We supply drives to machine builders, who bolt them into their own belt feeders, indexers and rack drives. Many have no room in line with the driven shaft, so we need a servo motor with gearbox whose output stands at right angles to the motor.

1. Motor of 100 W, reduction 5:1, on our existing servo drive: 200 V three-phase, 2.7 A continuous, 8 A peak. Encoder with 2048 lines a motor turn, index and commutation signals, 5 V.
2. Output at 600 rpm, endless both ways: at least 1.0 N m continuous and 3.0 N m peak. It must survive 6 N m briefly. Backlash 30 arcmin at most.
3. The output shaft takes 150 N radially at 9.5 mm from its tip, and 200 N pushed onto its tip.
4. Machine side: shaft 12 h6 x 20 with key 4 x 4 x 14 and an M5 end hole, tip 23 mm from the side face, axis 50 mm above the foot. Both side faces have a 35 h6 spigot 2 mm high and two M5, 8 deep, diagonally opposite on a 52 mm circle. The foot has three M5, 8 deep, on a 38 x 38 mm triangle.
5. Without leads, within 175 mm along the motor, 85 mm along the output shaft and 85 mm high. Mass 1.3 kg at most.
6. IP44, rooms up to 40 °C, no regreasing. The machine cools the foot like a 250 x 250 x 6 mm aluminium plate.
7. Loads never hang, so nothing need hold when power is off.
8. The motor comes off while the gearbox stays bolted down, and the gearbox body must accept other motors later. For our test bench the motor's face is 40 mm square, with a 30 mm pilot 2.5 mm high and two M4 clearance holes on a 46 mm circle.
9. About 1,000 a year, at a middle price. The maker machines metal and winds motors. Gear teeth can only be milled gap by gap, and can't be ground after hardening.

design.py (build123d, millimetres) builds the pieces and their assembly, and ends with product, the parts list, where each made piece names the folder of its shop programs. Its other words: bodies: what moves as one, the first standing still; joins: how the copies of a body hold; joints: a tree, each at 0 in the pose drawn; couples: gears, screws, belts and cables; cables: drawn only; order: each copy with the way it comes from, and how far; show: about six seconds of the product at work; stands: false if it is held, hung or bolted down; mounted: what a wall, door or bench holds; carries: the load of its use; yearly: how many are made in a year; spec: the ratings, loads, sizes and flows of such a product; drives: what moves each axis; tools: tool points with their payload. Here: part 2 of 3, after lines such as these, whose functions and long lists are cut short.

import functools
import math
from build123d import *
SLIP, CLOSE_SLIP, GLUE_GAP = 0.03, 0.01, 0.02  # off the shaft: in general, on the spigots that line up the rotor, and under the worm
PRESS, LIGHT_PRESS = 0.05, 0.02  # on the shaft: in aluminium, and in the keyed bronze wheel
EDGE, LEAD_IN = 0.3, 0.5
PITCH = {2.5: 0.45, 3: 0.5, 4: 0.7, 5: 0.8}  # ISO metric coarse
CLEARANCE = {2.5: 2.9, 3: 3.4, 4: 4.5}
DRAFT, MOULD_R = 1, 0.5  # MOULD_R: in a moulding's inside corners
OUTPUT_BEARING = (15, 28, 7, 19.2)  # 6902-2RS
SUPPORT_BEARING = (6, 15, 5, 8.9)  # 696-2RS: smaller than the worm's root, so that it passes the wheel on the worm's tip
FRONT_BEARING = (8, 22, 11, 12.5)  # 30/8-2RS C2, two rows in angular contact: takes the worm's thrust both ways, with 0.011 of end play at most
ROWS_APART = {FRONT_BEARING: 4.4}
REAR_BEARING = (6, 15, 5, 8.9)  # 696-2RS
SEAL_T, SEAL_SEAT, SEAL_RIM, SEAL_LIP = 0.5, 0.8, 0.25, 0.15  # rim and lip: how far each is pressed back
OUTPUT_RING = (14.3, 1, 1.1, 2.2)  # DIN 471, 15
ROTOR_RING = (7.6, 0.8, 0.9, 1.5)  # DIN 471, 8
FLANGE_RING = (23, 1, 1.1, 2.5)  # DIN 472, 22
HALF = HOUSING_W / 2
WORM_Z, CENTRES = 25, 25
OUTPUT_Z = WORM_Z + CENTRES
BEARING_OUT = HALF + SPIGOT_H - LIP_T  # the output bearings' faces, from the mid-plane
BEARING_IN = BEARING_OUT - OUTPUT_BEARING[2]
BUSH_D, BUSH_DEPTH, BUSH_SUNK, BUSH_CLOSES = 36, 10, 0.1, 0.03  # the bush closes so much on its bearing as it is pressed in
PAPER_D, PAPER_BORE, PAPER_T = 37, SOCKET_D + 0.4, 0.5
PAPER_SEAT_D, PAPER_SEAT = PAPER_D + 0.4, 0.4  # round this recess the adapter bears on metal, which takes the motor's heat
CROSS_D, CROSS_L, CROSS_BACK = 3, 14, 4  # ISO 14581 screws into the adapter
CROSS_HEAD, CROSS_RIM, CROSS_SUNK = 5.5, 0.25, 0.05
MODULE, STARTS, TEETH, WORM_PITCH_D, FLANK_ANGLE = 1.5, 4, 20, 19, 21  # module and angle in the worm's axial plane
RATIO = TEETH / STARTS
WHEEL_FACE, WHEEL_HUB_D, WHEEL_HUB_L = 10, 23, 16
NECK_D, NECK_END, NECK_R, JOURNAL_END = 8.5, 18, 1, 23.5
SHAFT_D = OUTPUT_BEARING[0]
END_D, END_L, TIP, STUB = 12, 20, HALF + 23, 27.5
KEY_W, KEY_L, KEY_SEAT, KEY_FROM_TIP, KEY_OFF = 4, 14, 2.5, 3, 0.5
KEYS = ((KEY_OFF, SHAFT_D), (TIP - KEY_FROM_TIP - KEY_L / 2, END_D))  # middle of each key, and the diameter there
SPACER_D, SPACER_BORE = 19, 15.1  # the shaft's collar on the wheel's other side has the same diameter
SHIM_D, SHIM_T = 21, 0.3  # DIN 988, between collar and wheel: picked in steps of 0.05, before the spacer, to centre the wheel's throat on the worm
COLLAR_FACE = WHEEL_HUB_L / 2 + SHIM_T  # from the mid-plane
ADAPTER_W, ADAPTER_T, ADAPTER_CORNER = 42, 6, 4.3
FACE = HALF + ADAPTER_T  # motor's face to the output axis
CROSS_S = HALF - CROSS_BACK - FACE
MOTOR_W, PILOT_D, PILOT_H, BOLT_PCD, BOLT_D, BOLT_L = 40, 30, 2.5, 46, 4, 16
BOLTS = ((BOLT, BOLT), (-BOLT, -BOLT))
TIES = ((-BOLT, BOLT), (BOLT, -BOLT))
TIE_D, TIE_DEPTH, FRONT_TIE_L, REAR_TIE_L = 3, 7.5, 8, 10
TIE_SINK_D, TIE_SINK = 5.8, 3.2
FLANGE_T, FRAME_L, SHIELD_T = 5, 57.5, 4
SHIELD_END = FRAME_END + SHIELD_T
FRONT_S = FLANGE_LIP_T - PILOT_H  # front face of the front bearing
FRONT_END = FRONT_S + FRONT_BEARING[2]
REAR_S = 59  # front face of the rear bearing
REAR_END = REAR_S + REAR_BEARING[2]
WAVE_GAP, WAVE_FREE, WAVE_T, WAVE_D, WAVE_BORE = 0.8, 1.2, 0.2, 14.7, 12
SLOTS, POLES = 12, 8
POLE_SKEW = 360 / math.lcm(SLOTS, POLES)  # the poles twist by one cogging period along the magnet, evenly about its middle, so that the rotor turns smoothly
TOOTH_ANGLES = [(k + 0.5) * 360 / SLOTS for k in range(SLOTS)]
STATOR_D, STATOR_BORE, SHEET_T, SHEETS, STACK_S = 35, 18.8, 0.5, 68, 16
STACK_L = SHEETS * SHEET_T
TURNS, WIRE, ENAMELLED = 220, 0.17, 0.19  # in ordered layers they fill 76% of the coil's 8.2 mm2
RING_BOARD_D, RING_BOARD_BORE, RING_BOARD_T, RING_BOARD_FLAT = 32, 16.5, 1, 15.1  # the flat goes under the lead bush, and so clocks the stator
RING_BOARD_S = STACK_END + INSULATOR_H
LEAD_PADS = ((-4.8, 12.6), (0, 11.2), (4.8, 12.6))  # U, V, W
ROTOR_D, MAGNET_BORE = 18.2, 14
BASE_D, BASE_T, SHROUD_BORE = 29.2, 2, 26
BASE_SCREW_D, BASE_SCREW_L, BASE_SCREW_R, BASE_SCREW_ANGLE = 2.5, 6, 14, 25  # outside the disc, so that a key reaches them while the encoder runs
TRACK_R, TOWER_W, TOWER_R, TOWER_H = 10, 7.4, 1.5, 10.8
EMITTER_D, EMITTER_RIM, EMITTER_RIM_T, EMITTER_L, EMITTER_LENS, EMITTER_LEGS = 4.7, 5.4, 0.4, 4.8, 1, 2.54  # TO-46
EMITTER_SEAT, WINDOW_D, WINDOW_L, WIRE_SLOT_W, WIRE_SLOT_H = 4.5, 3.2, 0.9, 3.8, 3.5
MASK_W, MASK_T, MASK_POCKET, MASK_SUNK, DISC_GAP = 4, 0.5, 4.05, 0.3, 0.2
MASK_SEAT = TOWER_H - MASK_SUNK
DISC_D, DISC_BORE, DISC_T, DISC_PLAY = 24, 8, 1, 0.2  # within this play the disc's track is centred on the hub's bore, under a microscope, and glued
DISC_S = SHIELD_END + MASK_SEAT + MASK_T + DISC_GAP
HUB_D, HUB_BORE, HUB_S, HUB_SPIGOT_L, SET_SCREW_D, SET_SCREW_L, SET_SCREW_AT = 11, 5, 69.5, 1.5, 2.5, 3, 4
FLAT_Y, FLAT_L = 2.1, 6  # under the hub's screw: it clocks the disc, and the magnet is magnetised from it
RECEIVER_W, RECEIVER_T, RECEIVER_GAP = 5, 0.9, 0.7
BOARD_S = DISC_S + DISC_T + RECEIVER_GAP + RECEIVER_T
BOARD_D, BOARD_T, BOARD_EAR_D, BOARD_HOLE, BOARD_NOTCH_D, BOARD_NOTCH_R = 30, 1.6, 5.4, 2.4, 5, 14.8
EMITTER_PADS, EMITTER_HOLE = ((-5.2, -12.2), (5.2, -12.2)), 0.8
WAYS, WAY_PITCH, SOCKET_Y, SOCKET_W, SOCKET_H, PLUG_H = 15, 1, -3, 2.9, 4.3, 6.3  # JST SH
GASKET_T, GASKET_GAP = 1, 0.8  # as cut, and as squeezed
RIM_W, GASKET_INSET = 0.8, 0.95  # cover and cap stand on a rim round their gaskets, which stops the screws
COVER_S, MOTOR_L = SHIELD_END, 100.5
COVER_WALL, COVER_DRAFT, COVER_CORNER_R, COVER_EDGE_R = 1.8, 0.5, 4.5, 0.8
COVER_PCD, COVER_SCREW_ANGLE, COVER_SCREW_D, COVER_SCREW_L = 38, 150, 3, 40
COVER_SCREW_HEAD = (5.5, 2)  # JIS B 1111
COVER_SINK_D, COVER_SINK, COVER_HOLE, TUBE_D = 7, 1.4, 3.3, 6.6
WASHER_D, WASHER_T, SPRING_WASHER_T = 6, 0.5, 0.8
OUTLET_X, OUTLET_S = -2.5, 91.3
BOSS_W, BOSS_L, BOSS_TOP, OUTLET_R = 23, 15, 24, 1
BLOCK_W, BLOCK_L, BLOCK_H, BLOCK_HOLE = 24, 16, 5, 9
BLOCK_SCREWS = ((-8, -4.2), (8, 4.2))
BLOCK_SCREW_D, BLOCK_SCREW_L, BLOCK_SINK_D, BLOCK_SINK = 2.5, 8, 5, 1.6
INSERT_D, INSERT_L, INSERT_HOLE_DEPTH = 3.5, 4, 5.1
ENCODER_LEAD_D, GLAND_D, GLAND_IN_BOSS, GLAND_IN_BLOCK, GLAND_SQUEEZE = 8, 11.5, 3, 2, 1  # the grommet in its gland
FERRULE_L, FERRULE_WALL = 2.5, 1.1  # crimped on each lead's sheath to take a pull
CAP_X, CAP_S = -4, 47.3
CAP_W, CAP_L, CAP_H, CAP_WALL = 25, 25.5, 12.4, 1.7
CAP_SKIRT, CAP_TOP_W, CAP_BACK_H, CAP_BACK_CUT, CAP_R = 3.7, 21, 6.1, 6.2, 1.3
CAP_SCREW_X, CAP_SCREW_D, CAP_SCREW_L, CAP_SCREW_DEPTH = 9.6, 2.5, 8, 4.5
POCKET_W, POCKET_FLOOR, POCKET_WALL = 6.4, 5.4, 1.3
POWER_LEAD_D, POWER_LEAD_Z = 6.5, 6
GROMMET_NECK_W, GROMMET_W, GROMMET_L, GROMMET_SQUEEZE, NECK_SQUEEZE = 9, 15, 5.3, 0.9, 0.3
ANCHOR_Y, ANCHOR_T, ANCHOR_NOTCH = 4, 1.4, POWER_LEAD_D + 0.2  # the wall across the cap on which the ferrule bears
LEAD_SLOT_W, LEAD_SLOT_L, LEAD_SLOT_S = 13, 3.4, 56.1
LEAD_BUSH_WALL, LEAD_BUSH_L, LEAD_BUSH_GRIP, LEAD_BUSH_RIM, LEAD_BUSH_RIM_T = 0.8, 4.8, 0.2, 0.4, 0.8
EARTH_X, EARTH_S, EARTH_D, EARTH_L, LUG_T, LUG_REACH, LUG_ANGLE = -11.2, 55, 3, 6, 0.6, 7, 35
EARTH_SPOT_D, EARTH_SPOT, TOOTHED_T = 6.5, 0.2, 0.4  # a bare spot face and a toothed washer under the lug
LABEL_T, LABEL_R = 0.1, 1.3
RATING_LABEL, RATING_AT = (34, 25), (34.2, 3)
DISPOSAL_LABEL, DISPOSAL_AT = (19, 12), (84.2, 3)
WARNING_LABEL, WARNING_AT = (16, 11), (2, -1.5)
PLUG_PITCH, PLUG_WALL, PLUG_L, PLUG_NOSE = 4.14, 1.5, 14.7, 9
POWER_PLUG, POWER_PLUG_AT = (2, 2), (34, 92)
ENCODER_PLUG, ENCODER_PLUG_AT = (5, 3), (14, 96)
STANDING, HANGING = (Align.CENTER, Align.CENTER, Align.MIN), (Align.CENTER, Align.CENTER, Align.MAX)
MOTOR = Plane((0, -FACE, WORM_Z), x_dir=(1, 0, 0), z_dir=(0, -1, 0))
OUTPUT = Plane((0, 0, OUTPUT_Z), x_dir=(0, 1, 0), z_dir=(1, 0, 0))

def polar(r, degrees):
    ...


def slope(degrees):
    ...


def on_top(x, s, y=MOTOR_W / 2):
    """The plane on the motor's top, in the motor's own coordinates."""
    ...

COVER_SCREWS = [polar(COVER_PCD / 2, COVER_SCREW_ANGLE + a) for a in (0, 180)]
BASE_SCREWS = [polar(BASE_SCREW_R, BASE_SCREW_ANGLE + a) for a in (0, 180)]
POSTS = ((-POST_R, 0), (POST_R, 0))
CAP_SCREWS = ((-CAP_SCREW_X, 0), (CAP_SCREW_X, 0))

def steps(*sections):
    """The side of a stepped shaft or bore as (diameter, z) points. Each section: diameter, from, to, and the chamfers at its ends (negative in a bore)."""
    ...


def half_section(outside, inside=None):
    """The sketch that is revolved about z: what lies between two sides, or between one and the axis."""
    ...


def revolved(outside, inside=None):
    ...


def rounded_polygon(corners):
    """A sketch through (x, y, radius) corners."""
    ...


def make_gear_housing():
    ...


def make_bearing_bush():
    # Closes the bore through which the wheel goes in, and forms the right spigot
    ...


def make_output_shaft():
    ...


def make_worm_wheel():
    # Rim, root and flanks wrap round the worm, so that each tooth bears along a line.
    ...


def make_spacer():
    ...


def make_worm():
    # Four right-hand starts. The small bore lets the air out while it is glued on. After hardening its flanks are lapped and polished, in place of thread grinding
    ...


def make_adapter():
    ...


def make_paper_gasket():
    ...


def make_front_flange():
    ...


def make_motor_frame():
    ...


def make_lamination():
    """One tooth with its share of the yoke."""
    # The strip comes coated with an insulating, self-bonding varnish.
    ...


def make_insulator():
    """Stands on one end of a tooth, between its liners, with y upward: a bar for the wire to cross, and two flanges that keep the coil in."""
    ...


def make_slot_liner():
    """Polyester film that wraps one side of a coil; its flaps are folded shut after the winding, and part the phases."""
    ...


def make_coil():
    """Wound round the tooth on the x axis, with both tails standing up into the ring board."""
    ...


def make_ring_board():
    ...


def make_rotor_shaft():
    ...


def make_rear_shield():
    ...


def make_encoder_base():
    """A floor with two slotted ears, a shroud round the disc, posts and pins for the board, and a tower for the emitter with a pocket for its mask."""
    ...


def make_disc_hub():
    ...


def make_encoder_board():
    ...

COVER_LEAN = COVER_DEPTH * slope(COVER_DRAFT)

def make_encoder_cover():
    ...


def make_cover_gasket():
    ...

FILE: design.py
def make_lead_block():
    """Squeezes the gland round the encoder lead."""
    floor = BLOCK_H - BLOCK_SINK
    with BuildPart() as block:
        with BuildSketch():
            RectangleRounded(BLOCK_W, BLOCK_L, OUTLET_R)
        extrude(amount=BLOCK_H, taper=DRAFT)
        fillet(block.edges().group_by(Axis.Z)[-1], EDGE)
        revolve(half_section([(GLAND_D + 0.1, 0), (GLAND_D, GLAND_IN_BLOCK), (BLOCK_HOLE, GLAND_IN_BLOCK), (BLOCK_HOLE + 0.2, BLOCK_H)]), Axis.Z, mode=Mode.SUBTRACT)
        fillet(block.edges().sort_by_distance((0, GLAND_D / 2, GLAND_IN_BLOCK))[0], MOULD_R)
        with Locations(*BLOCK_SCREWS):
            add(revolved([(CLEARANCE[BLOCK_SCREW_D] + 0.1, 0), (CLEARANCE[BLOCK_SCREW_D], floor), (BLOCK_SINK_D, floor), (BLOCK_SINK_D + 0.1, BLOCK_H)]), mode=Mode.SUBTRACT)
        with Locations(*[(x, -y) for x, y in BLOCK_SCREWS]):
            Cone(BLOCK_SINK_D / 2 - 0.3, BLOCK_SINK_D / 2 - 0.4, floor, align=STANDING, mode=Mode.SUBTRACT)
        fillet(block.edges(Select.LAST).filter_by(GeomType.CIRCLE).group_by(Axis.Z)[-1], MOULD_R)
    return block.part


GLAND_H = GLAND_IN_BOSS + GLAND_IN_BLOCK + GLAND_SQUEEZE


def make_encoder_grommet():
    with BuildPart() as grommet:
        revolve(half_section(steps((GLAND_D, 0, GLAND_H, LEAD_IN, LEAD_IN)), steps((ENCODER_LEAD_D, 0, GLAND_H, 0, 0))), Axis.Z)
    return grommet.part


# ================================================================ Power outlet
def cap_body(inset=0):
    """The cap as a solid, or what lies inset within it. The lead leaves toward +y."""
    lean = lambda z: z * slope(DRAFT) + inset
    top, half, end = CAP_H - inset, CAP_W / 2, CAP_L / 2
    crown = CAP_TOP_W / 2 - inset * math.tan(math.atan2(CAP_H - CAP_SKIRT, half - CAP_TOP_W / 2) / 2)
    across = [(half - lean(0), 0), (half - lean(CAP_SKIRT), CAP_SKIRT), (crown, top)]
    knee = inset * slope(22.5)
    along = [(end - lean(0), 0), (end - lean(top), top), (CAP_BACK_CUT + knee - end, top), (lean(CAP_BACK_H) - end, CAP_BACK_H - knee), (lean(0) - end, 0)]
    with BuildPart() as body:
        with BuildSketch(Plane.XZ):
            Polygon(*across, *[(-x, z) for x, z in across[::-1]], align=None)
        extrude(amount=CAP_L, both=True)
        with BuildSketch(Plane.YZ):
            Polygon(*along, align=None)
        extrude(amount=CAP_W, both=True, mode=Mode.INTERSECT)
        if not inset:
            fillet(body.edges().filter_by(lambda e: e.bounding_box().size.Z > 0.1 or e.center().Z > CAP_SKIRT + 0.1), CAP_R)
    return body.part


def cap_pockets(width):
    """Two U-shaped outlines round the cap's screws, open to the sides."""
    with BuildSketch() as pockets:
        with Locations(*[(x + math.copysign(POCKET_W, x), y) for x, y in CAP_SCREWS]):
            SlotCenterToCenter(2 * POCKET_W, width)
    return pockets.sketch


def lead_arch(width, floor=0):
    """An arch over the power lead, with drafted sides."""
    r = width / 2
    foot = r + POWER_LEAD_Z * slope(2 * DRAFT)
    with BuildSketch() as arch:
        with BuildLine():
            Polyline((-r, POWER_LEAD_Z), (-foot, floor), (foot, floor), (r, POWER_LEAD_Z))
            ThreePointArc((r, POWER_LEAD_Z), (0, POWER_LEAD_Z + r), (-r, POWER_LEAD_Z))
        make_face()
    return arch.sketch


def make_power_cap():
    with BuildPart() as room:
        add(cap_body(CAP_WALL))
        bosses = cap_pockets(POCKET_W + 2 * POCKET_WALL + 2 * CAP_H * slope(DRAFT))
        extrude(bosses.moved(Pos(Z=CAP_H)), -CAP_H, taper=DRAFT, mode=Mode.SUBTRACT)
        fillet(room.edges().filter_by(lambda e: e.center().Z > SLIP), MOULD_R)
        lean = CAP_H * slope(COVER_DRAFT)
        with BuildSketch(Plane.YZ):
            Polygon((ANCHOR_Y + lean, 0), (ANCHOR_Y + ANCHOR_T - lean, 0), (ANCHOR_Y + ANCHOR_T, CAP_H), (ANCHOR_Y, CAP_H), align=None)
        extrude(amount=CAP_W, both=True, mode=Mode.SUBTRACT)
    with BuildPart() as cap:
        add(cap_body())
        add(room.part, mode=Mode.SUBTRACT)
        with BuildSketch():
            RectangleRounded(CAP_W - 2 * RIM_W, CAP_L - 2 * RIM_W, CAP_R - RIM_W)
        extrude(amount=GASKET_GAP, mode=Mode.SUBTRACT)
        extrude(cap_pockets(POCKET_W).moved(Pos(Z=CAP_H)), POCKET_FLOOR - CAP_H, taper=DRAFT, mode=Mode.SUBTRACT)
        fillet(cap.edges(Select.NEW).filter_by(lambda e: e.center().Z > POCKET_FLOOR + EDGE), MOULD_R)
        with Locations(*CAP_SCREWS):
            Cone(CLEARANCE[CAP_SCREW_D] / 2 + 0.05, CLEARANCE[CAP_SCREW_D] / 2, POCKET_FLOOR, align=STANDING, mode=Mode.SUBTRACT)
        with BuildSketch(Plane.XZ.offset(-CAP_L / 2)):
            add(lead_arch(GROMMET_NECK_W))
        extrude(amount=2 * CAP_WALL, mode=Mode.SUBTRACT)
        with BuildSketch(Plane.XZ.offset(-ANCHOR_Y - ANCHOR_T)):
            add(lead_arch(ANCHOR_NOTCH))
        extrude(amount=ANCHOR_T, mode=Mode.SUBTRACT)
    return cap.part


GROMMET_NECK_L = CAP_WALL + 0.2


def make_power_grommet():
    """Its body lies between the cap's front wall and its cross wall, and the cap's roof squeezes it onto the lead."""
    high, end = CAP_H - CAP_WALL - GASKET_GAP + GROMMET_SQUEEZE, GROMMET_NECK_L + GROMMET_L
    with BuildPart() as grommet:
        extrude(lead_arch(GROMMET_NECK_W + 2 * NECK_SQUEEZE, GASKET_GAP), GROMMET_NECK_L)
        with BuildSketch(Plane.XY.offset(GROMMET_NECK_L)), Locations((0, GASKET_GAP)):
            RectangleRounded(GROMMET_W, high, 1, align=(Align.CENTER, Align.MIN))
        extrude(amount=GROMMET_L)
        with Locations((0, POWER_LEAD_Z)):
            add(revolved(steps((POWER_LEAD_D, 0, end, -LEAD_IN, 0))), mode=Mode.SUBTRACT)
    return grommet.part


def make_lead_bush():
    """Lines the slot through which the power cores enter the frame."""
    with BuildPart() as bush:
        with BuildSketch():
            SlotOverall(LEAD_SLOT_W + 2 * LEAD_BUSH_GRIP, LEAD_SLOT_L + 2 * LEAD_BUSH_GRIP)
        extrude(amount=-LEAD_BUSH_L)
        chamfer(bush.edges().group_by(Axis.Z)[0], EDGE)
        with BuildSketch():
            RectangleRounded(LEAD_SLOT_W + 2 * EDGE, LEAD_SLOT_L + 2 * LEAD_BUSH_RIM, 1)
        extrude(amount=LEAD_BUSH_RIM_T)
        with BuildSketch():
            SlotOverall(LEAD_SLOT_W - 2 * LEAD_BUSH_WALL, LEAD_SLOT_L - 2 * LEAD_BUSH_WALL)
        extrude(amount=LEAD_BUSH_L, both=True, mode=Mode.SUBTRACT)
    return bush.part


def make_cap_gasket():
    with BuildPart() as gasket:
        with BuildSketch():
            RectangleRounded(CAP_W - 2 * GASKET_INSET, CAP_L - 2 * GASKET_INSET, CAP_R - RIM_W)
            add(cap_pockets(CLEARANCE[CAP_SCREW_D]), mode=Mode.SUBTRACT)
            with Locations(Location((EARTH_X - CAP_X, CAP_S - EARTH_S), LUG_ANGLE)), Locations((LUG_REACH / 2, 0)):
                SlotCenterToCenter(LUG_REACH, EARTH_D, mode=Mode.SUBTRACT)
            left, right = EARTH_X - WASHER_D / 2 - EDGE, LEAD_SLOT_W / 2 + EDGE
            with Locations(((left + right) / 2 - CAP_X, CAP_S - EARTH_S)):
                RectangleRounded(right - left, WASHER_D + 2 * EDGE, 1, mode=Mode.SUBTRACT)
        extrude(amount=GASKET_T)
    return gasket.part


def label(size):
    with BuildPart() as film:
        with BuildSketch():
            RectangleRounded(*size, LABEL_R)
        extrude(amount=LABEL_T)
    return film.part


def make_rating_label():
    return label(RATING_LABEL)


def make_disposal_label():
    return label(DISPOSAL_LABEL)


def make_warning_label():
    return label(WARNING_LABEL)


# ================================================================ Bought parts
def ring(outside, bore, width):
    return revolved([(outside, 0), (outside, width)], [(bore, 0), (bore, width)])


def seal_d(bearing):
    return bearing[1] - 0.33 * (bearing[1] - bearing[3])


def ball_set(bearing, play=0):
    """The path that the balls sweep, half a millimetre deep in each ring."""
    bore, outside, width, inner = bearing
    pitch_r = (bore + outside) / 4
    with BuildPart() as balls:
        with Locations(*{(0, 0, (width + way * ROWS_APART.get(bearing, 0)) / 2) for way in (-1, 1)}):
            Torus(pitch_r, pitch_r - inner / 2 + 0.5 + play)
    return balls.part


def make_outer_ring(bearing):
    bore, outside, width, inner = bearing
    inside = steps((seal_d(bearing), 0, SEAL_SEAT, 0, 0), (bore + outside - inner, SEAL_SEAT, width - SEAL_SEAT, 0, 0), (seal_d(bearing), width - SEAL_SEAT, width, 0, 0))
    with BuildPart() as outer:
        revolve(half_section(steps((outside, 0, width, EDGE, EDGE)), inside), Axis.Z)
        add(ball_set(bearing))
    return outer.part


def make_inner_ring(bearing):
    bore, _, width, outside = bearing
    with BuildPart() as inner:
        revolve(half_section(steps((outside, 0, width, 0, 0)), steps((bore, 0, width, -EDGE, -EDGE))), Axis.Z)
        add(ball_set(bearing, SLIP), mode=Mode.SUBTRACT)
    return inner.part


def make_bearing_seal(bearing):
    """At its free size: the rim snaps into the outer ring, and the lip rides on the inner one."""
    lip = bearing[3] - 2 * SEAL_LIP
    return revolved(steps((seal_d(bearing) + 2 * SEAL_RIM, 0, SEAL_T, 0, 0)), steps((lip, 0, SEAL_T, -SEAL_LIP, -SEAL_LIP)))


def make_retaining_ring(size, inside=False):
    """DIN 471 on a shaft, DIN 472 in a bore: a tapered open ring with two eyes."""
    groove, thickness, _, breadth = size
    way = -1 if inside else 1
    with BuildPart() as clip:
        with BuildSketch():
            with Locations((-way * breadth / 4, 0)):
                Circle(groove / 2 + way * breadth * 0.75)
            if inside:
                Circle(groove / 2)
                with Locations((breadth / 4, 0)):
                    Circle(groove / 2 - breadth * 0.75, mode=Mode.SUBTRACT)
            eye_r, eye_at = breadth * 0.65, groove / 2 + way * breadth * 0.75
            eyes = [polar(eye_at, side * math.degrees(1.5 * eye_r / eye_at)) for side in (-1, 1)]
            with Locations(*eyes):
                Circle(eye_r)
                Circle(eye_r / 2, mode=Mode.SUBTRACT)
            if not inside:
                Circle(groove / 2, mode=Mode.SUBTRACT)
            Rectangle(groove, 1.2 * eye_r, align=(Align.MIN, Align.CENTER), mode=Mode.SUBTRACT)
        extrude(amount=thickness)
    return clip.part


def make_wave_spring():
    """Three waves with a gap, at its free height."""
    rise = (WAVE_FREE - WAVE_T) / 2
    with BuildPart() as spring:
        for at in range(0, 346, 15):
            middle = (*polar((WAVE_D + WAVE_BORE) / 4, at), rise * math.cos(math.radians(3 * at + 90)))
            with BuildSketch(Plane(middle, x_dir=(*polar(1, at), 0), z_dir=(*polar(1, at + 90), 0))):
                Rectangle((WAVE_D - WAVE_BORE) / 2, WAVE_T)
        loft()
    return spring.part


def make_key():
    with BuildPart() as key:
        with BuildSketch():
            SlotOverall(KEY_L, KEY_W)
        extrude(amount=KEY_W)
    return key.part


def shank(d, length):
    return steps((d, -length, 0, 0.12 * d, 0))


def with_socket(side, across, top, deep):
    with BuildPart() as screw:
        revolve(half_section(side), Axis.Z)
        with BuildSketch(Plane.XY.offset(top)):
            RegularPolygon(across / 2, 6, major_radius=False)
        extrude(amount=-deep, mode=Mode.SUBTRACT)
    return screw.part


def make_socket_screw(d, length):
    head, across = {2.5: (4.5, 2), 3: (5.5, 2.5), 4: (7, 3)}[d]  # ISO 4762
    return with_socket([*shank(d, length), *steps((head, 0, d, 0, d / 10))], across, d, 0.55 * d)


def make_countersunk_screw(d, length):
    across, lobe, deep = 2.8, 1.05, 0.8  # T10
    with BuildPart() as screw:
        revolve(half_section([*shank(d, length)[:-1], (d, (d - CROSS_HEAD) / 2 - CROSS_RIM), (CROSS_HEAD, -CROSS_RIM), (CROSS_HEAD, 0)]), Axis.Z)
        with BuildSketch() as recess:
            Circle(across / 2)
            with PolarLocations(across / 2 + lobe / 8, 6):
                Circle(lobe / 2, mode=Mode.SUBTRACT)
            fillet(recess.vertices(), 0.1)
        extrude(amount=-deep, mode=Mode.SUBTRACT)
    return screw.part


def make_set_screw(d, length):
    return with_socket(shank(d, length), 1.3, 0, 1.2)


def make_pan_screw(d, length, head=None):
    head, high = head or {2.2: (4.2, 1.8), 2.5: (5, 2.1), 3: (5.6, 2.4)}[d]  # ISO 7045, ISO 7049
    with BuildPart() as screw:
        revolve(half_section([*shank(d, length), (head, 0), (head, high)]), Axis.Z)
        fillet(screw.edges().group_by(Axis.Z)[-1], 0.55 * high)
        with BuildSketch(Plane.XZ):
            Polygon((-d / 2, high), (-d / 6, high / 3), (d / 6, high / 3), (d / 2, high), align=None)
        blade = extrude(amount=d / 9, both=True, mode=Mode.SUBTRACT)
        add(blade, rotation=(0, 0, 90), mode=Mode.SUBTRACT)
    return screw.part


def make_spring_washer():
    # Pressed flat, as it sits under its screw
    with BuildPart() as washer:
        revolve(half_section([(5.6, 0), (5.6, SPRING_WASHER_T)], [(3.1, 0), (3.1, SPRING_WASHER_T)]), Axis.Z, 350)
    return washer.part


def make_toothed_washer():
    # Pressed flat, as it sits under the lug
    with BuildPart() as washer:
        add(ring(WASHER_D, 3.2, TOOTHED_T))
        with PolarLocations(WASHER_D / 2, 9):
            Box(1.4, 0.4, TOOTHED_T, align=STANDING, mode=Mode.SUBTRACT)
    return washer.part


def make_earth_lug():
    with BuildPart() as lug:
        with BuildSketch():
            Circle(WASHER_D / 2 - 0.2)
            Rectangle(LUG_REACH, 2, align=(Align.MIN, Align.CENTER))
            Circle(EARTH_D / 2 + 0.1, mode=Mode.SUBTRACT)
        extrude(amount=LUG_T)
        with BuildSketch(Plane((LUG_REACH, 0, 1.5), z_dir=(-1, 0, 0))):
            Circle(1.2)
            Circle(0.8, mode=Mode.SUBTRACT)
        extrude(amount=3)
    return lug.part


def make_ferrule(lead):
    return ring(lead + 2 * FERRULE_WALL, lead, FERRULE_L)


def make_emitter():
    """Its rim's top lies at the origin."""
    can = EMITTER_L - EMITTER_LENS
    with BuildPart() as emitter:
        with BuildSketch(Plane.XZ):
            with BuildLine():
                lens = TangentArc((0, EMITTER_L), (EMITTER_D / 2 - EDGE, can), tangent=(1, 0))
                Polyline(lens @ 1, (EMITTER_D / 2, can), (EMITTER_D / 2, 0), (EMITTER_RIM / 2, 0), (EMITTER_RIM / 2, -EMITTER_RIM_T), (0, -EMITTER_RIM_T), lens @ 0)
            make_face()
        revolve(axis=Axis.Z)
        with GridLocations(EMITTER_LEGS, 0, 2, 1):
            Cylinder(0.25, 2.8, align=HANGING)
    return emitter.part


def plate(width, thickness):
    with BuildPart() as square:
        Box(width, width, thickness, align=STANDING)
    return square.part


def board_plug_nose(grip=0):
    """The plug's outline, with the two ribs that key it."""
    with BuildSketch() as nose:
        Rectangle(WAYS * WAY_PITCH + 0.6, SOCKET_W - 1.2 + grip)
        with Locations(*[(way * WAYS * WAY_PITCH / 2, SOCKET_W / 2 - 0.6) for way in (-1, 1)]):
            Rectangle(0.6, 0.5)
    return nose.sketch


def make_board_socket():
    with BuildPart() as socket:
        Box(WAYS * WAY_PITCH + 2, SOCKET_W, SOCKET_H, align=STANDING)
        extrude(board_plug_nose().moved(Pos(Z=1.3)), SOCKET_H, mode=Mode.SUBTRACT)
    return socket.part


def make_board_plug():
    with BuildPart() as plug:
        extrude(board_plug_nose(PRESS).moved(Pos(Z=1.3)), SOCKET_H - 1.3)
        with Locations((0, 0, SOCKET_H)):
            Box(WAYS * WAY_PITCH + 2, SOCKET_W - 0.1, PLUG_H - SOCKET_H, align=STANDING)
        with Locations((0, 0, PLUG_H)), GridLocations(WAY_PITCH, 0, WAYS, 1):
            Box(0.8, 0.8, 1.5, align=HANGING, mode=Mode.SUBTRACT)
    return plug.part


def plug_high(rows):
    return rows * PLUG_PITCH + PLUG_WALL


def make_lead_plug(columns, rows):
    """Lies on its side with a keyed sleeve for each contact and a latch on top. The lead enters at y = 0."""
    middle = Plane((0, PLUG_L, plug_high(rows) / 2), x_dir=(1, 0, 0), z_dir=(0, 1, 0))
    with BuildPart() as plug:
        Box(columns * PLUG_PITCH + PLUG_WALL, PLUG_L, plug_high(rows), align=(Align.CENTER, Align.MIN, Align.MIN))
        with BuildSketch(middle):
            with GridLocations(PLUG_PITCH, PLUG_PITCH, columns, rows):
                add(rounded_polygon([(1.7, -1.7, 0), (1.7, 1.7, 1.2), (-1.7, 1.7, 1.2), (-1.7, -1.7, 0)]))
                Circle(1, mode=Mode.SUBTRACT)
        extrude(amount=PLUG_NOSE)
        with BuildSketch(Plane.YZ):
            with Locations((PLUG_L / 2, plug_high(rows))):
                Polygon((0, 0), (2, 0), (2, 1.5), (10, 1.5), (10, 0.7), (12, 2), (12, 2.6), (-4, 2.6), (-4, 1.5), (0, 1.5), align=None)
        extrude(amount=2, both=True)
    return plug.part


# ================================================================ Assembly
def motor(s, x=0, y=0, turn=0):
    """A place in the motor, s behind its face."""
    return MOTOR.location * Location((x, y, s), turn)


def output(x):
    return OUTPUT.location * Pos(Z=x)


def top(x, s, y):
    """A place above the motor, z upward."""
    return MOTOR.location * on_top(x, s, y).location


FLIP = Rot(X=180)
CAP = top(CAP_X, CAP_S, MOTOR_W / 2)
BLOCK = top(OUTLET_X, OUTLET_S, BOSS_TOP)
COVER_SEAT = MOTOR_L - COVER_SINK
GASKET_SUNK = (GASKET_T - GASKET_GAP) / 2
POWER_Y, POWER_MOUTH = MOTOR_W / 2 + POWER_LEAD_Z, CAP_S - CAP_L / 2
POWER_STRIPPED = CAP_S - ANCHOR_Y + FERRULE_L  # where each lead's sheath ends
ENCODER_STRIPPED = MOTOR_W / 2 - COVER_WALL - COVER_LEAN - FERRULE_L
OUTPUT_PLACES = (output(-BEARING_OUT), output(BEARING_IN))
SUPPORT_PLACE = motor(-FACE - NECK_END - SUPPORT_BEARING[2])
TOOTH_PLACES = [motor(STACK_S + STACK_L / 2, turn=angle) for angle in TOOTH_ANGLES]
EARTH = top(EARTH_X, EARTH_S, MOTOR_W / 2 - EARTH_SPOT)
seals = lambda place, bearing: [place * Pos(Z=z) for z in (SEAL_SEAT - SEAL_T, bearing[2] - SEAL_SEAT)]

if __name__ == "__main__":
    key, lamination, liner, coil = make_key(), make_lamination(), make_slot_liner(), make_coil()
    insulator, washer, spring_washer = make_insulator(), ring(WASHER_D, 3.2, WASHER_T), make_spring_washer()
    output_outer, output_inner, output_ring = make_outer_ring(OUTPUT_BEARING), make_inner_ring(OUTPUT_BEARING), make_retaining_ring(OUTPUT_RING)
    assembly = Compound(children=[
        Location() * make_gear_housing(),  # Gear housing-1
        output(HALF - BUSH_DEPTH) * make_bearing_bush(),  # Bearing bush-1
        output(0) * make_output_shaft(),  # Output shaft-1
        output(0) * make_worm_wheel(),  # Worm wheel-1
        output(WHEEL_HUB_L / 2) * make_spacer(),  # Spacer-1
        output(-COLLAR_FACE) * ring(SHIM_D, SPACER_BORE, SHIM_T),  # Shim-1
        *[output(x) * Pos(X=d / 2 - KEY_SEAT) * Rot(Y=90) * key for x, d in KEYS],  # Key
        *[place * output_outer for place in OUTPUT_PLACES],  # Output bearing outer
        *[place * output_inner for place in OUTPUT_PLACES],  # Output bearing inner
        *[at * make_bearing_seal(OUTPUT_BEARING) for place in OUTPUT_PLACES for at in seals(place, OUTPUT_BEARING)],  # Output bearing seal
        *[output(x) * Rot(Z=-100) * output_ring for x in (-BEARING_OUT - OUTPUT_RING[1], BEARING_OUT)],  # Output ring
        motor(-FACE) * make_worm(),  # Worm-1
        SUPPORT_PLACE * make_outer_ring(SUPPORT_BEARING),  # Support bearing outer-1
        SUPPORT_PLACE * make_inner_ring(SUPPORT_BEARING),  # Support bearing inner-1
        *[at * make_bearing_seal(SUPPORT_BEARING) for at in seals(SUPPORT_PLACE, SUPPORT_BEARING)],  # Support bearing seal
        motor(0) * make_adapter(),  # Adapter-1
        motor(-ADAPTER_T - (PAPER_T + PAPER_SEAT) / 2) * make_paper_gasket(),  # Paper gasket-1
        *[motor(CROSS_S, way * (HALF - CROSS_SUNK)) * Rot(Y=way * 90) * make_countersunk_screw(CROSS_D, CROSS_L) for way in (-1, 1)],  # Cross screw
        *[motor(FLANGE_T, x, y) * make_socket_screw(BOLT_D, BOLT_L) for x, y in BOLTS],  # Motor screw
        motor(0) * make_front_flange(),  # Front flange-1
        motor(0) * make_motor_frame(),  # Motor frame-1
        motor(0) * make_rear_shield(),  # Rear shield-1
        *[motor(TIE_SINK, x, y) * FLIP * make_socket_screw(TIE_D, FRONT_TIE_L) for x, y in TIES],  # Flange screw
        *[motor(SHIELD_END + WASHER_T, x, y) * make_pan_screw(TIE_D, REAR_TIE_L) for x, y in TIES],  # Shield screw
        *[motor(s, x, y) * washer for s, places in ((SHIELD_END, TIES), (COVER_SEAT, COVER_SCREWS)) for x, y in places],  # Washer
        *[place * Pos(Z=k * SHEET_T - STACK_L / 2) * lamination for place in TOOTH_PLACES for k in range(SHEETS)],  # Lamination
        *[place * end * Pos(Z=STACK_L / 2) * Rot(X=90) * insulator for place in TOOTH_PLACES for end in (FLIP, Location())],  # Insulator
        *[place * side * liner for place in TOOTH_PLACES for side in (FLIP, Location())],  # Slot liner
        *[place * coil for place in TOOTH_PLACES],  # Coil
        motor(RING_BOARD_S) * make_ring_board(),  # Ring board-1
        motor(0) * make_rotor_shaft(),  # Rotor shaft-1
        motor(STACK_S) * ring(ROTOR_D, MAGNET_BORE, STACK_L),  # Magnet-1
        motor(FRONT_S) * make_outer_ring(FRONT_BEARING),  # Front bearing outer-1
        motor(FRONT_S) * make_inner_ring(FRONT_BEARING),  # Front bearing inner-1
        *[at * make_bearing_seal(FRONT_BEARING) for at in seals(motor(FRONT_S), FRONT_BEARING)],  # Front bearing seal
        motor(FRONT_END) * make_retaining_ring(FLANGE_RING, inside=True),  # Flange ring-1
        motor(FRONT_S - ROTOR_RING[1]) * make_retaining_ring(ROTOR_RING),  # Rotor ring-1
        motor(REAR_S) * make_outer_ring(REAR_BEARING),  # Rear bearing outer-1
        motor(REAR_S) * make_inner_ring(REAR_BEARING),  # Rear bearing inner-1
        *[at * make_bearing_seal(REAR_BEARING) for at in seals(motor(REAR_S), REAR_BEARING)],  # Rear bearing seal
        motor(REAR_END + WAVE_GAP / 2) * make_wave_spring(),  # Wave spring-1
        motor(SHIELD_END) * make_encoder_base(),  # Encoder base-1
        *[motor(SHIELD_END + BASE_T, x, y) * make_socket_screw(BASE_SCREW_D, BASE_SCREW_L) for x, y in BASE_SCREWS],  # Base screw
        motor(SHIELD_END + EMITTER_SEAT, 0, -TRACK_R) * make_emitter(),  # Emitter-1
        motor(SHIELD_END + MASK_SEAT, 0, -TRACK_R) * plate(MASK_W, MASK_T),  # Mask-1
        motor(HUB_S) * make_disc_hub(),  # Disc hub-1
        top(0, HUB_S + SET_SCREW_AT, FLAT_Y + SET_SCREW_L) * make_set_screw(SET_SCREW_D, SET_SCREW_L),  # Hub screw-1
        motor(DISC_S) * ring(DISC_D, DISC_BORE, DISC_T),  # Code disc-1
        motor(BOARD_S) * make_encoder_board(),  # Encoder board-1
        motor(BOARD_S - RECEIVER_T, 0, -TRACK_R) * plate(RECEIVER_W, RECEIVER_T),  # Receiver-1
        motor(BOARD_S + BOARD_T, 0, SOCKET_Y) * make_board_socket(),  # Board socket-1
        motor(BOARD_S + BOARD_T, 0, SOCKET_Y) * make_board_plug(),  # Board plug-1
        *[motor(BOARD_S + BOARD_T, x, y) * make_pan_screw(2.2, 6.5) for x, y in POSTS],  # Board screw

        motor(SHIELD_END - GASKET_SUNK) * make_cover_gasket(),  # Cover gasket-1
        motor(COVER_S) * make_encoder_cover(),  # Encoder cover-1
        *[place * spring_washer for place in (*[motor(COVER_SEAT + WASHER_T, x, y) for x, y in COVER_SCREWS], EARTH * Pos(Z=TOOTHED_T + LUG_T))],  # Spring washer
        *[motor(COVER_SEAT + WASHER_T + SPRING_WASHER_T, x, y, 30) * make_pan_screw(COVER_SCREW_D, COVER_SCREW_L, COVER_SCREW_HEAD) for x, y in COVER_SCREWS],  # Cover screw
        *[BLOCK * Pos(x, y) * revolved([(INSERT_D, -INSERT_L), (INSERT_D, 0)], [(BLOCK_SCREW_D, -INSERT_L), (BLOCK_SCREW_D, 0)]) for x, y in BLOCK_SCREWS],  # Insert
        BLOCK * Pos(Z=-GLAND_IN_BOSS - GLAND_SQUEEZE / 2) * make_encoder_grommet(),  # Encoder grommet-1
        top(OUTLET_X, OUTLET_S, ENCODER_STRIPPED) * make_ferrule(ENCODER_LEAD_D),  # Encoder ferrule-1
        BLOCK * make_lead_block(),  # Lead block-1
        *[BLOCK * Pos(x, y, BLOCK_H - BLOCK_SINK) * make_socket_screw(BLOCK_SCREW_D, BLOCK_SCREW_L) for x, y in BLOCK_SCREWS],  # Block screw
        EARTH * make_toothed_washer(),  # Toothed washer-1
        EARTH * Location((0, 0, TOOTHED_T), LUG_ANGLE) * make_earth_lug(),  # Earth lug-1
        EARTH * Pos(Z=TOOTHED_T + LUG_T + SPRING_WASHER_T) * make_pan_screw(EARTH_D, EARTH_L),  # Earth screw-1
        top(0, LEAD_SLOT_S, MOTOR_W / 2) * make_lead_bush(),  # Lead bush-1
        CAP * Pos(Z=-GASKET_SUNK) * make_cap_gasket(),  # Cap gasket-1
        CAP * Pos(Y=CAP_L / 2) * Rot(X=90) * make_power_grommet(),  # Power grommet-1
        motor(POWER_STRIPPED - FERRULE_L, CAP_X, POWER_Y) * make_ferrule(POWER_LEAD_D),  # Power ferrule-1
        CAP * make_power_cap(),  # Power cap-1
        *[CAP * Pos(x, y, POCKET_FLOOR) * make_socket_screw(CAP_SCREW_D, CAP_SCREW_L) for x, y in CAP_SCREWS],  # Cap screw
        motor(RATING_AT[0], -MOTOR_W / 2, RATING_AT[1]) * Rot(Y=-90) * make_rating_label(),  # Rating label-1
        motor(DISPOSAL_AT[0], (DISPOSAL_AT[0] - COVER_S) * slope(COVER_DRAFT) - MOTOR_W / 2, DISPOSAL_AT[1]) * Rot(Y=COVER_DRAFT - 90) * make_disposal_label(),  # Disposal label-1
        motor(MOTOR_L, *WARNING_AT) * make_warning_label(),  # Warning label-1
        Pos(*POWER_PLUG_AT) * make_lead_plug(*POWER_PLUG),  # Power plug-1
        Pos(*ENCODER_PLUG_AT) * make_lead_plug(*ENCODER_PLUG),  # Encoder plug-1
    ])

# ================================================================ Product
TO_GEARBOX, TO_ENCODER, UP, DOWN, LEFT, RIGHT = [0, 1, 0], [0, -1, 0], [0, 0, 1], [0, 0, -1], [-1, 0, 0], [1, 0, 0]
MOTOR_TORQUE, OVERLOAD, MOTOR_RPM, GEAR_EFFICIENCY = 0.318, 3, 3000, 0.75
RADIAL_LOAD, AXIAL_LOAD, LOAD_AT = 150, 200, [TIP - 9.5, 0, OUTPUT_Z]
BLACK, PLASTIC, RUBBER, DARK_STEEL = "#1b1b1d paint", "#1b1b1d plastic", "black rubber", "blackened steel"


def copies(name, count):
    return [f"{name}-{k + 1}" for k in range(count)]


def made(folder, material, finish, **more):
    return {"folder": folder, "material": material, "finish": finish, **more}


def bought(name, material, finish, **more):
    return {"bought": name, "material": material, "finish": finish, **more}


def bearing_pieces(name, number, rings=None):
    rings = rings or {"bought": f"BEARING {number}"}
    return {f"{name} outer": rings, f"{name} inner": rings, f"{name} seal": bought(f"contact seal of the {number}-2RS, fitted by its maker", "rubber NBR", RUBBER)}


def male_thread(d, length):
    return [{"male": True, "d": d, "pitch": PITCH[d], "from": [0, 0, 0], "to": [0, 0, -length]}]


def bearing_copies(name, k=1):
    return [f"{name} outer-{k}", f"{name} inner-{k}"]


def bearing_steps(name, k=1):
    """A bearing with its two seals, as it comes from its maker."""
    way = RIGHT if name == "Output bearing" else TO_ENCODER
    return {"group": f"{name} {k}", "steps": [{"put": bearing_copies(name, k)}, put(f"{name} seal-{2 * k - 1}", [-v for v in way], 3), put(f"{name} seal-{2 * k}", way, 3)]}


def screw_steps(screw, *washers, way=TO_GEARBOX):
    """A screw with its captive washers, as it comes from its maker."""
    return {"group": f"{screw} with washers", "steps": [{"put": [screw]}, *[put(washer, way, COVER_SCREW_L + 2) for washer in washers]]}


def tooth_steps(k):
    """One tooth is stacked, insulated and wound on its own, with both its sides open to the winder."""
    across, sheets = [-math.sin(math.radians(TOOTH_ANGLES[k])), 0, math.cos(math.radians(TOOTH_ANGLES[k]))], STACKS[k]
    return {"group": f"tooth {k + 1}", "steps": [
        {"put": sheets[:1]}, *[put(sheet, TO_ENCODER, 2) for sheet in sheets[1:]],
        put(f"Slot liner-{2 * k + 1}", [-v for v in across], 5), put(f"Slot liner-{2 * k + 2}", across, 5),
        put(f"Insulator-{2 * k + 1}", TO_GEARBOX, 5), put(f"Insulator-{2 * k + 2}", TO_ENCODER, 5), {"put": [f"Coil-{k + 1}"], "in_place": "wound"}]}


def put(what, way, travel, **more):
    return {"put": [what] if isinstance(what, str) else what, "from": way, "travel": travel, **more}


def in_motor(x, y, s, *way):
    """A cable's point and direction, in the motor's coordinates."""
    return ["frame", [x, -FACE - s, WORM_Z + y], [way[0], -way[2], way[1]]]


def in_air(*numbers):
    return ["frame", list(numbers[:3]), list(numbers[3:])]


STACKS = [copies("Lamination", SLOTS * SHEETS)[k * SHEETS:(k + 1) * SHEETS] for k in range(SLOTS)]
LUG_MOUTH = polar(LUG_REACH, LUG_ANGLE)
CORE_D_OUT, WIRE_D = 1.3, 0.7
BUNDLE = sorted([*[polar(2.7, a) for a in range(9, 360, 36)], *[polar(1.3, a) for a in range(0, 360, 72)]])
WIRE_COLOURS = ("red", "black", "green", "white", "blue", "pink", "yellow", "orange", "brown", "grey", "purple", "white", "green", "blue", "grey")

product = {
    "name": "Right-angle servo actuator, 100 W, 5:1",
    "yearly": 1000,
    "pieces": {
        "Gear housing": made("gear_housing", "aluminium 6061-T6", "aluminium"),
        "Bearing bush": made("bearing_bush", "aluminium 6061-T6", "aluminium"),
        "Output shaft": made("output_shaft", "steel C45", "steel"),
        "Worm wheel": made("worm_wheel", "phosphor bronze", "bronze"),
        "Spacer": made("spacer", "free-cutting steel 11SMnPb30", "steel"),
        "Worm": made("worm", "case-hardening steel 16MnCr5", "steel"),
        "Adapter": made("adapter", "aluminium 6061-T6", "aluminium"),
        "Paper gasket": made("paper_gasket", "card", "card"),
        "Front flange": made("front_flange", "aluminium 6061-T6", BLACK),
        "Motor frame": made("motor_frame", "aluminium 6063-T6", BLACK),
        "Rear shield": made("rear_shield", "aluminium 6061-T6", BLACK),
        "Lamination": made("lamination", "electrical steel M400-50A", "steel"),
        "Insulator": made("insulator", "PBT-GF30 V0", "#e8e2d0 plastic"),
        "Slot liner": made("slot_liner", "PET", "#efe6c8 plastic", set=True),
        "Ring board": made("ring_board", "FR4", "green plastic"),
        "Rotor shaft": made("rotor_shaft", "steel C45", "steel"),
        "Encoder base": made("encoder_base", "PBT-GF30", "#3a3a3c plastic"),
        "Disc hub": made("disc_hub", "aluminium 6061-T6", "aluminium"),
        "Encoder board": made("encoder_board", "FR4", "green plastic"),
        "Cover gasket": made("cover_gasket", "rubber NBR", RUBBER),
        "Encoder cover": made("encoder_cover", "PBT-GF30", PLASTIC),
        "Encoder grommet": made("encoder_grommet", "rubber NBR", RUBBER),
        "Lead block": made("lead_block", "PBT-GF30", PLASTIC),
        "Lead bush": made("lead_bush", "rubber NBR", RUBBER),
        "Cap gasket": made("cap_gasket", "rubber NBR", RUBBER),
        "Power grommet": made("power_grommet", "rubber NBR", RUBBER),
        "Power cap": made("power_cap", "PBT-GF30 V0", PLASTIC),
        "Rating label": made("rating_label", "PET", "white plastic"),
        "Disposal label": made("disposal_label", "PET", "white plastic"),
        "Warning label": made("warning_label", "PET", "#4a2c22 plastic"),
        **bearing_pieces("Output bearing", 6902),
        **bearing_pieces("Support bearing", 696),
        **bearing_pieces("Front bearing", "30/8", bought("double-row angular contact ball bearing 30/8-2RS C2, 8 x 22 x 11", "bearing steel 100Cr6", "steel")),
        **bearing_pieces("Rear bearing", 696),
        "Key": bought("parallel key DIN 6885 A 4x4x14", "steel C45", "steel"),
        "Shim": bought(f"shim ring DIN 988 {SHAFT_D}x{SHIM_D}x{SHIM_T}", "steel", "steel"),
        "Output ring": bought("retaining ring (circlip) DIN 471 15x1", "spring steel", DARK_STEEL, flexible=True),
        "Rotor ring": bought("retaining ring (circlip) DIN 471 8x0.8", "spring steel", DARK_STEEL, flexible=True),
        "Flange ring": bought("retaining ring (circlip) DIN 472 22x1", "spring steel", DARK_STEEL, flexible=True),
        "Wave spring": bought("wave washer for a 15 mm bearing, 15 N", "spring steel", DARK_STEEL, flexible=True),
        # Only the wire is bought: the maker winds each coil on its tooth
        "Coil": bought(f"motor winding, {TURNS} turns of enamelled copper wire {WIRE} ({ENAMELLED} over the enamel), class F", "copper", "copper", grams=4.1),
        "Magnet": bought(f"NdFeB radial ring magnet N42SH {ROTOR_D} x {MAGNET_BORE} x {STACK_L:g}, magnetised after bonding with {POLES} poles, skewed by {POLE_SKEW:g} degrees", "steel", "nickel", grams=27),
        "Code disc": bought("glass code disc 24 x 8 x 1, 2048 lines, index and 8-pole UVW tracks", "glass", "chrome"),
        "Mask": bought("glass encoder reticle 4 x 4, 2048 lines", "glass", "clear"),
        "Emitter": bought("infrared encoder LED 850 nm 20 mA, TO-46 with collimating lens", "glass", "clear"),
        "Receiver": bought("photodiode array with comparators, ABZ and UVW, 5 V, QFN-32", "PC", "black plastic"),
        "Board socket": bought("JST SH socket BM15B-SRSS-TB, keyed, 15 ways", "PA6", "#efe9dc plastic"),
        "Board plug": bought("JST SH plug SHR-15V-S, keyed, 15 ways", "PA6", "white plastic"),
        "Power plug": bought("Mini Universal Mate-N-Lok plug 172167-1, keyed, 4 ways, 600 V 9 A", "PA6", "#efe9dc plastic"),
        "Encoder plug": bought("Mini Universal Mate-N-Lok plug 172171-1, keyed, 15 ways", "PA6", "#efe9dc plastic"),
        "Power ferrule": bought(f"crimp ring for a {POWER_LEAD_D} mm cable", "brass C260", "tin"),
        "Encoder ferrule": bought(f"crimp ring for an {ENCODER_LEAD_D} mm cable", "brass C260", "tin"),
        "Earth lug": bought("crimp ring terminal M3, 0.5 mm2, for the earth core", "brass C260", "tin"),
        "Cross screw": bought(f"countersunk screw ISO 14581 M{CROSS_D}x{CROSS_L}, T10", "steel", "zinc steel", threads=male_thread(CROSS_D, CROSS_L)),
        "Motor screw": {"bought": f"ISO4762 M{BOLT_D}x{BOLT_L}", "finish": DARK_STEEL},
        "Flange screw": {"bought": f"ISO4762 M{TIE_D}x{FRONT_TIE_L}", "finish": DARK_STEEL},
        "Shield screw": {"bought": f"ISO7045 M{TIE_D}x{REAR_TIE_L}", "finish": DARK_STEEL},
        "Cover screw": bought(f"long pan head screw JIS B 1111 M{COVER_SCREW_D}x{COVER_SCREW_L}, cross recess", "steel", DARK_STEEL, threads=male_thread(COVER_SCREW_D, COVER_SCREW_L)),
        "Toothed washer": bought("serrated lock washer DIN 6798 A 3.2", "spring steel", "zinc steel"),
        "Earth screw": {"bought": f"ISO7045 M{EARTH_D}x{EARTH_L}"},
        "Base screw": {"bought": f"ISO4762 M{BASE_SCREW_D}x{BASE_SCREW_L}"},
        "Board screw": {"bought": "TAPPING 2.2x6.5"},
        "Hub screw": {"bought": f"ISO4026 M{SET_SCREW_D}x{SET_SCREW_L}"},
        "Block screw": {"bought": f"ISO4762 M{BLOCK_SCREW_D}x{BLOCK_SCREW_L}", "finish": DARK_STEEL},
        "Cap screw": {"bought": f"ISO4762 M{CAP_SCREW_D}x{CAP_SCREW_L}", "finish": DARK_STEEL},
        "Insert": {"bought": f"INSERT M{BLOCK_SCREW_D}x{INSERT_L}"},
        # The washers are put on before their screws' threads are rolled, and so can't come off; their bores are drawn clear of the thread
        "Washer": bought(f"plain washer M3, {WASHER_D} x {WASHER_T}, captive on its screw", "steel", DARK_STEEL),
        "Spring washer": bought(f"spring lock washer M3, {SPRING_WASHER_T} thick, captive on its screw", "spring steel", DARK_STEEL),
    },
    "bodies": {
        "frame": ["Gear housing-1"],
        "output": ["Output shaft-1", "Worm wheel-1", "Spacer-1", "Shim-1", *copies("Key", 2), *copies("Output bearing inner", 2), *copies("Output ring", 2)],
        "rotor": ["Rotor shaft-1", "Worm-1", "Magnet-1", "Support bearing inner-1", "Front bearing inner-1", "Rear bearing inner-1", "Rotor ring-1",
                  "Disc hub-1", "Hub screw-1", "Code disc-1"],
    },
    # Every screw in metal but the earth screw has thread-locking sealant, which also closes the holes that go through a wall; it isn't drawn
    "joins": [
        ["Bearing bush-1", "Gear housing-1", "press"], ["Worm wheel-1", "Output shaft-1", "press"],
        # The bearings' seats are transition fits with retaining compound, and are drawn size on size
        ["Output bearing outer-1", "Gear housing-1", "press"], ["Output bearing outer-2", "Bearing bush-1", "press"],
        *[[part, "Output shaft-1", "press"] for part in (*copies("Key", 2), *copies("Output bearing inner", 2))],
        ["Front bearing outer-1", "Front flange-1", "press"], ["Front bearing inner-1", "Rotor shaft-1", "press"], ["Rear bearing inner-1", "Rotor shaft-1", "press"],
        ["Support bearing inner-1", "Worm-1", "press"],  # its outer ring and the rear bearing's slide in their seats, so that only the front bearing takes thrust
        # Each seal's rim is snapped into its outer ring by the bearing's maker
        *[[seal, f"{name} outer-{k // 2 + 1}", "press"] for name, count in (("Output bearing", 4), ("Support bearing", 2), ("Front bearing", 2), ("Rear bearing", 2))
          for k, seal in enumerate(copies(f"{name} seal", count))],
        ["Worm-1", "Rotor shaft-1", "glue"], ["Magnet-1", "Rotor shaft-1", "glue"], ["Code disc-1", "Disc hub-1", "glue"],
        # The sheets are bonded by their own varnish, and the ring of teeth is bonded into the frame against its shoulder.
        *[[sheet, following, "glue"] for stack in STACKS for sheet, following in zip(stack, stack[1:])], *[[sheet, "Motor frame-1", "glue"] for stack in STACKS for sheet in stack],
        *[[f"Insulator-{2 * k + side + 1}", stack[-side], "glue"] for k, stack in enumerate(STACKS) for side in (0, 1)],
        *[[f"{name}-{k + 1}", f"Coil-{k // 2 + 1}", "glue"] for name in ("Slot liner", "Insulator") for k in range(2 * SLOTS)],
        *[[coil, "Ring board-1", "solder"] for coil in copies("Coil", SLOTS)],
        ["Emitter-1", "Encoder base-1", "glue"], ["Mask-1", "Encoder base-1", "glue"],
        ["Receiver-1", "Encoder board-1", "solder"], ["Board socket-1", "Encoder board-1", "solder"],
        ["Board plug-1", "Board socket-1", "press"],  # it holds by its contacts' friction, and is pulled by hand
        # The inserts are knurled and set with heat
        *[[insert, "Encoder cover-1", "press"] for insert in copies("Insert", 2)], ["Lead bush-1", "Motor frame-1", "press"],
        ["Rating label-1", "Motor frame-1", "glue"], ["Disposal label-1", "Encoder cover-1", "glue"], ["Warning label-1", "Encoder cover-1", "glue"],
    ],
    "joints": [
        {"name": "output", "type": "hinge", "on": "frame", "moves": "output", "at": [0, 0, OUTPUT_Z], "axis": RIGHT},
        {"name": "rotor", "type": "hinge", "on": "frame", "moves": "rotor", "at": [0, -FACE, WORM_Z], "axis": TO_ENCODER},
    ],
    "couples": [{"follows": "rotor", "drive": "output", "ratio": RATIO, "between": ["Worm-1", "Worm wheel-1"], "starts": STARTS}],
    # As with any such motor, the rated torque holds with the housing bolted to metal that cools like a 250 x 250 x 6 aluminium plate: the coils, of 14 ohm each, then rise by some 80 K.
    "drives": [{"joint": "output", "by": ["Coil-1", "Magnet-1"], "rated": round(MOTOR_TORQUE * RATIO * GEAR_EFFICIENCY, 2),
                "peak": round(OVERLOAD * MOTOR_TORQUE * RATIO * GEAR_EFFICIENCY, 2), "speed": MOTOR_RPM * 6 / RATIO, "brake": False}],
    "tools": [{"on": "Output shaft-1", "at": LOAD_AT, "payload_kg": 15}],  # the shaft's allowed radial load, as a mass
    # Rails, all from the servo drive in its cabinet, which also holds the overload trip and the stop circuit that cuts the motor's power:
    #   200 V three-phase, 2.38 A (7.1 A peak): power plug, power lead 4 x 0.5 mm2, ring board, twelve coils in four parallel deltas.
    #   Earth: power plug, green and yellow core, lug and screw on the motor frame.
    #   5 V, 0.2 A: encoder plug, encoder lead, board plug, encoder board; from there the receiver, both line drivers and, by two wires, the emitter.
    #   A, B, Z and U, V, W go back to the drive's RS-422 inputs as six pairs of the encoder lead. There is no brake and no fan.
    "cables": [
        {"d": POWER_LEAD_D, "finish": "#26282b rubber", "through": [
            in_motor(CAP_X, POWER_Y, POWER_STRIPPED, 0, 0, -1), in_motor(CAP_X, POWER_Y, POWER_MOUTH + 1, 0, 0, -1),
            in_air(-6.5, -50, 57.5, -0.26, 0.68, 0.68), in_air(-12, -40, 71, -0.37, 0.43, 0.82), in_air(-19, -34, 86, -0.35, 0.4, 0.85),
            in_air(-19, -5, 114, 0.3, 0.92, 0.25), in_air(6, 34, 106, 0.5, 0.58, -0.64), in_air(20, 48, 70, 0.17, 0.14, -0.98), in_air(27, 55, 36, 0.2, 0.26, -0.95),
            in_air(*POWER_PLUG_AT, plug_high(POWER_PLUG[1]) / 2, 0, 1, 0)]},
        *[{"d": CORE_D_OUT, "finish": f"{colour} plastic", "through": [
            in_motor(CAP_X + dx, POWER_Y + dy, POWER_STRIPPED, 0, 0, 1), in_motor(0.7 * x - 1, POWER_Y + 0.8, LEAD_SLOT_S - 3, x / 12 + 0.2, -0.4, 1),
            in_motor(x, MOTOR_W / 2 - 0.5, LEAD_SLOT_S, 0, -1, 0), in_motor(x, y, RING_BOARD_S + RING_BOARD_T + 0.4, 0, -0.8, -0.6)]}
          for colour, (dx, dy), (x, y) in zip(("red", "white", "black"), ((-1, 1), (1, 1), (1, -1)), LEAD_PADS)],
        # The earth core is the longest and lies in a loop, so that it is the last to be strained.
        {"d": CORE_D_OUT, "finish": "green plastic", "through": [
            in_motor(CAP_X - 1, POWER_Y - 1, POWER_STRIPPED, 0, 0, 1), in_motor(-5, 24.6, 51, 0, -0.1, 1), in_motor(-1.6, 23.8, 54.3, 1, -0.1, 0),
            in_motor(1.6, 23, 51.4, 0, -0.1, -1), in_motor(-1.8, 22.2, 48.8, -1, -0.1, 0),
            in_motor(EARTH_X + LUG_MOUTH[0], MOTOR_W / 2 + 1.7, EARTH_S - LUG_MOUTH[1], -LUG_MOUTH[0], 0, LUG_MOUTH[1])]},
        {"d": ENCODER_LEAD_D, "finish": "#1e1f21 rubber", "through": [
            in_motor(OUTLET_X, ENCODER_STRIPPED, OUTLET_S, 0, 1, 0), in_motor(OUTLET_X, BOSS_TOP + GLAND_IN_BLOCK, OUTLET_S, 0, 1, 0),
            in_air(-1, -110, 71, 0.05, 0.87, 0.49), in_air(-1.5, -80, 83.5, 0, 0.96, 0.27), in_air(-1.5, -40, 94, 0, 0.97, 0.24), in_air(2, 13, 101, 0.1, 0.99, -0.08),
            in_air(7.5, 45, 74, 0.1, 0.2, -0.97), in_air(11, 53, 38, 0.08, 0.25, -0.96), in_air(*ENCODER_PLUG_AT, plug_high(ENCODER_PLUG[1]) / 2, 0, 1, 0)]},
        *[{"d": WIRE_D, "finish": f"{colour} plastic", "through": [
            in_motor(OUTLET_X + dx, ENCODER_STRIPPED, OUTLET_S + ds, 0, -1, 0), in_motor((k - WAYS // 2) * WAY_PITCH, SOCKET_Y + 5.5, OUTLET_S + 3.5 + ds / 3, 0, -1, 0),
            in_motor((k - WAYS // 2) * WAY_PITCH, SOCKET_Y, BOARD_S + BOARD_T + PLUG_H, 0, 0, -1)]}
          for k, (colour, (dx, ds)) in enumerate(zip(WIRE_COLOURS, BUNDLE))],
        *[{"d": 0.5, "finish": f"{colour} plastic", "through": [
            in_motor(math.copysign(EMITTER_LEGS / 2, x), -TRACK_R - 0.25, SHIELD_END + 2.2, 0, -1, 0), in_motor(math.copysign(EMITTER_LEGS / 2, x), -TRACK_R - 3.8, SHIELD_END + 2.6, 0, -1, 0.2),
            in_motor(x / 2, -TRACK_R - 5.7, SHIELD_END + 6.5, x / 15, 0.1, 1), in_motor(x, y, BOARD_S, 0, 0, 1)]}
          for colour, (x, y) in zip(("red", "black"), EMITTER_PADS)],
    ],
    "order": [
        *[tooth_steps(k) for k in range(SLOTS)],
        # The wound teeth are slid together round an arbor, tongue in groove.
        {"group": "stator", "steps": [{"put": ["@tooth 1"]}, *[put(f"@tooth {k}", TO_ENCODER, 45) for k in range(2, SLOTS + 1)], put("Ring board-1", TO_ENCODER, 4)]},
        {"group": "magnet rotor", "steps": [{"put": ["Rotor shaft-1"]}, put("Magnet-1", TO_ENCODER, 64)]},
        bearing_steps("Front bearing"), bearing_steps("Rear bearing"), bearing_steps("Support bearing"),
        # The loose worm stands with its nose on an anvil, and the support bearing is pressed by its inner ring against the neck.
        {"group": "worm", "steps": [{"put": ["Worm-1"]}, put("@Support bearing 1", TO_GEARBOX, 7)]},
        {"group": "shield", "steps": [{"put": ["Rear shield-1"]}, put("Wave spring-1", TO_GEARBOX, 8)]},  # the seat centres the spring, and grease holds it there
        {"group": "flange and rotor", "steps": [
            {"put": ["Front flange-1"]}, put("@Front bearing 1", TO_ENCODER, 14), put("Flange ring-1", TO_ENCODER, 5), put("@magnet rotor", TO_ENCODER, 36),
            put("Rotor ring-1", TO_GEARBOX, 26), put("@Rear bearing 1", TO_ENCODER, 22)]},
        {"group": "emitter base", "steps": [{"put": ["Encoder base-1"]}, put("Emitter-1", TO_GEARBOX, 12), put("Mask-1", TO_ENCODER, 6)]},
        {"group": "disc", "steps": [{"put": ["Disc hub-1"]}, put("Code disc-1", TO_ENCODER, 3)]},
        {"group": "board", "steps": [{"put": ["Encoder board-1"]}, put("Receiver-1", TO_GEARBOX, 3), put("Board socket-1", TO_ENCODER, 3)]},
        {"group": "cover", "steps": [{"put": ["Encoder cover-1"]}, put(copies("Insert", 2), UP, 6), put("Encoder ferrule-1", TO_GEARBOX, 32)]},
        {"group": "cap", "steps": [{"put": ["Power cap-1"]}, put(["Power grommet-1", "Power ferrule-1"], DOWN, 13)]},
        *[screw_steps(f"Shield screw-{k}", f"Washer-{k}") for k in (1, 2)], *[screw_steps(f"Cover screw-{k}", f"Spring washer-{k}", f"Washer-{k + 2}") for k in (1, 2)],
        screw_steps("Earth screw-1", "Spring washer-3", way=DOWN),
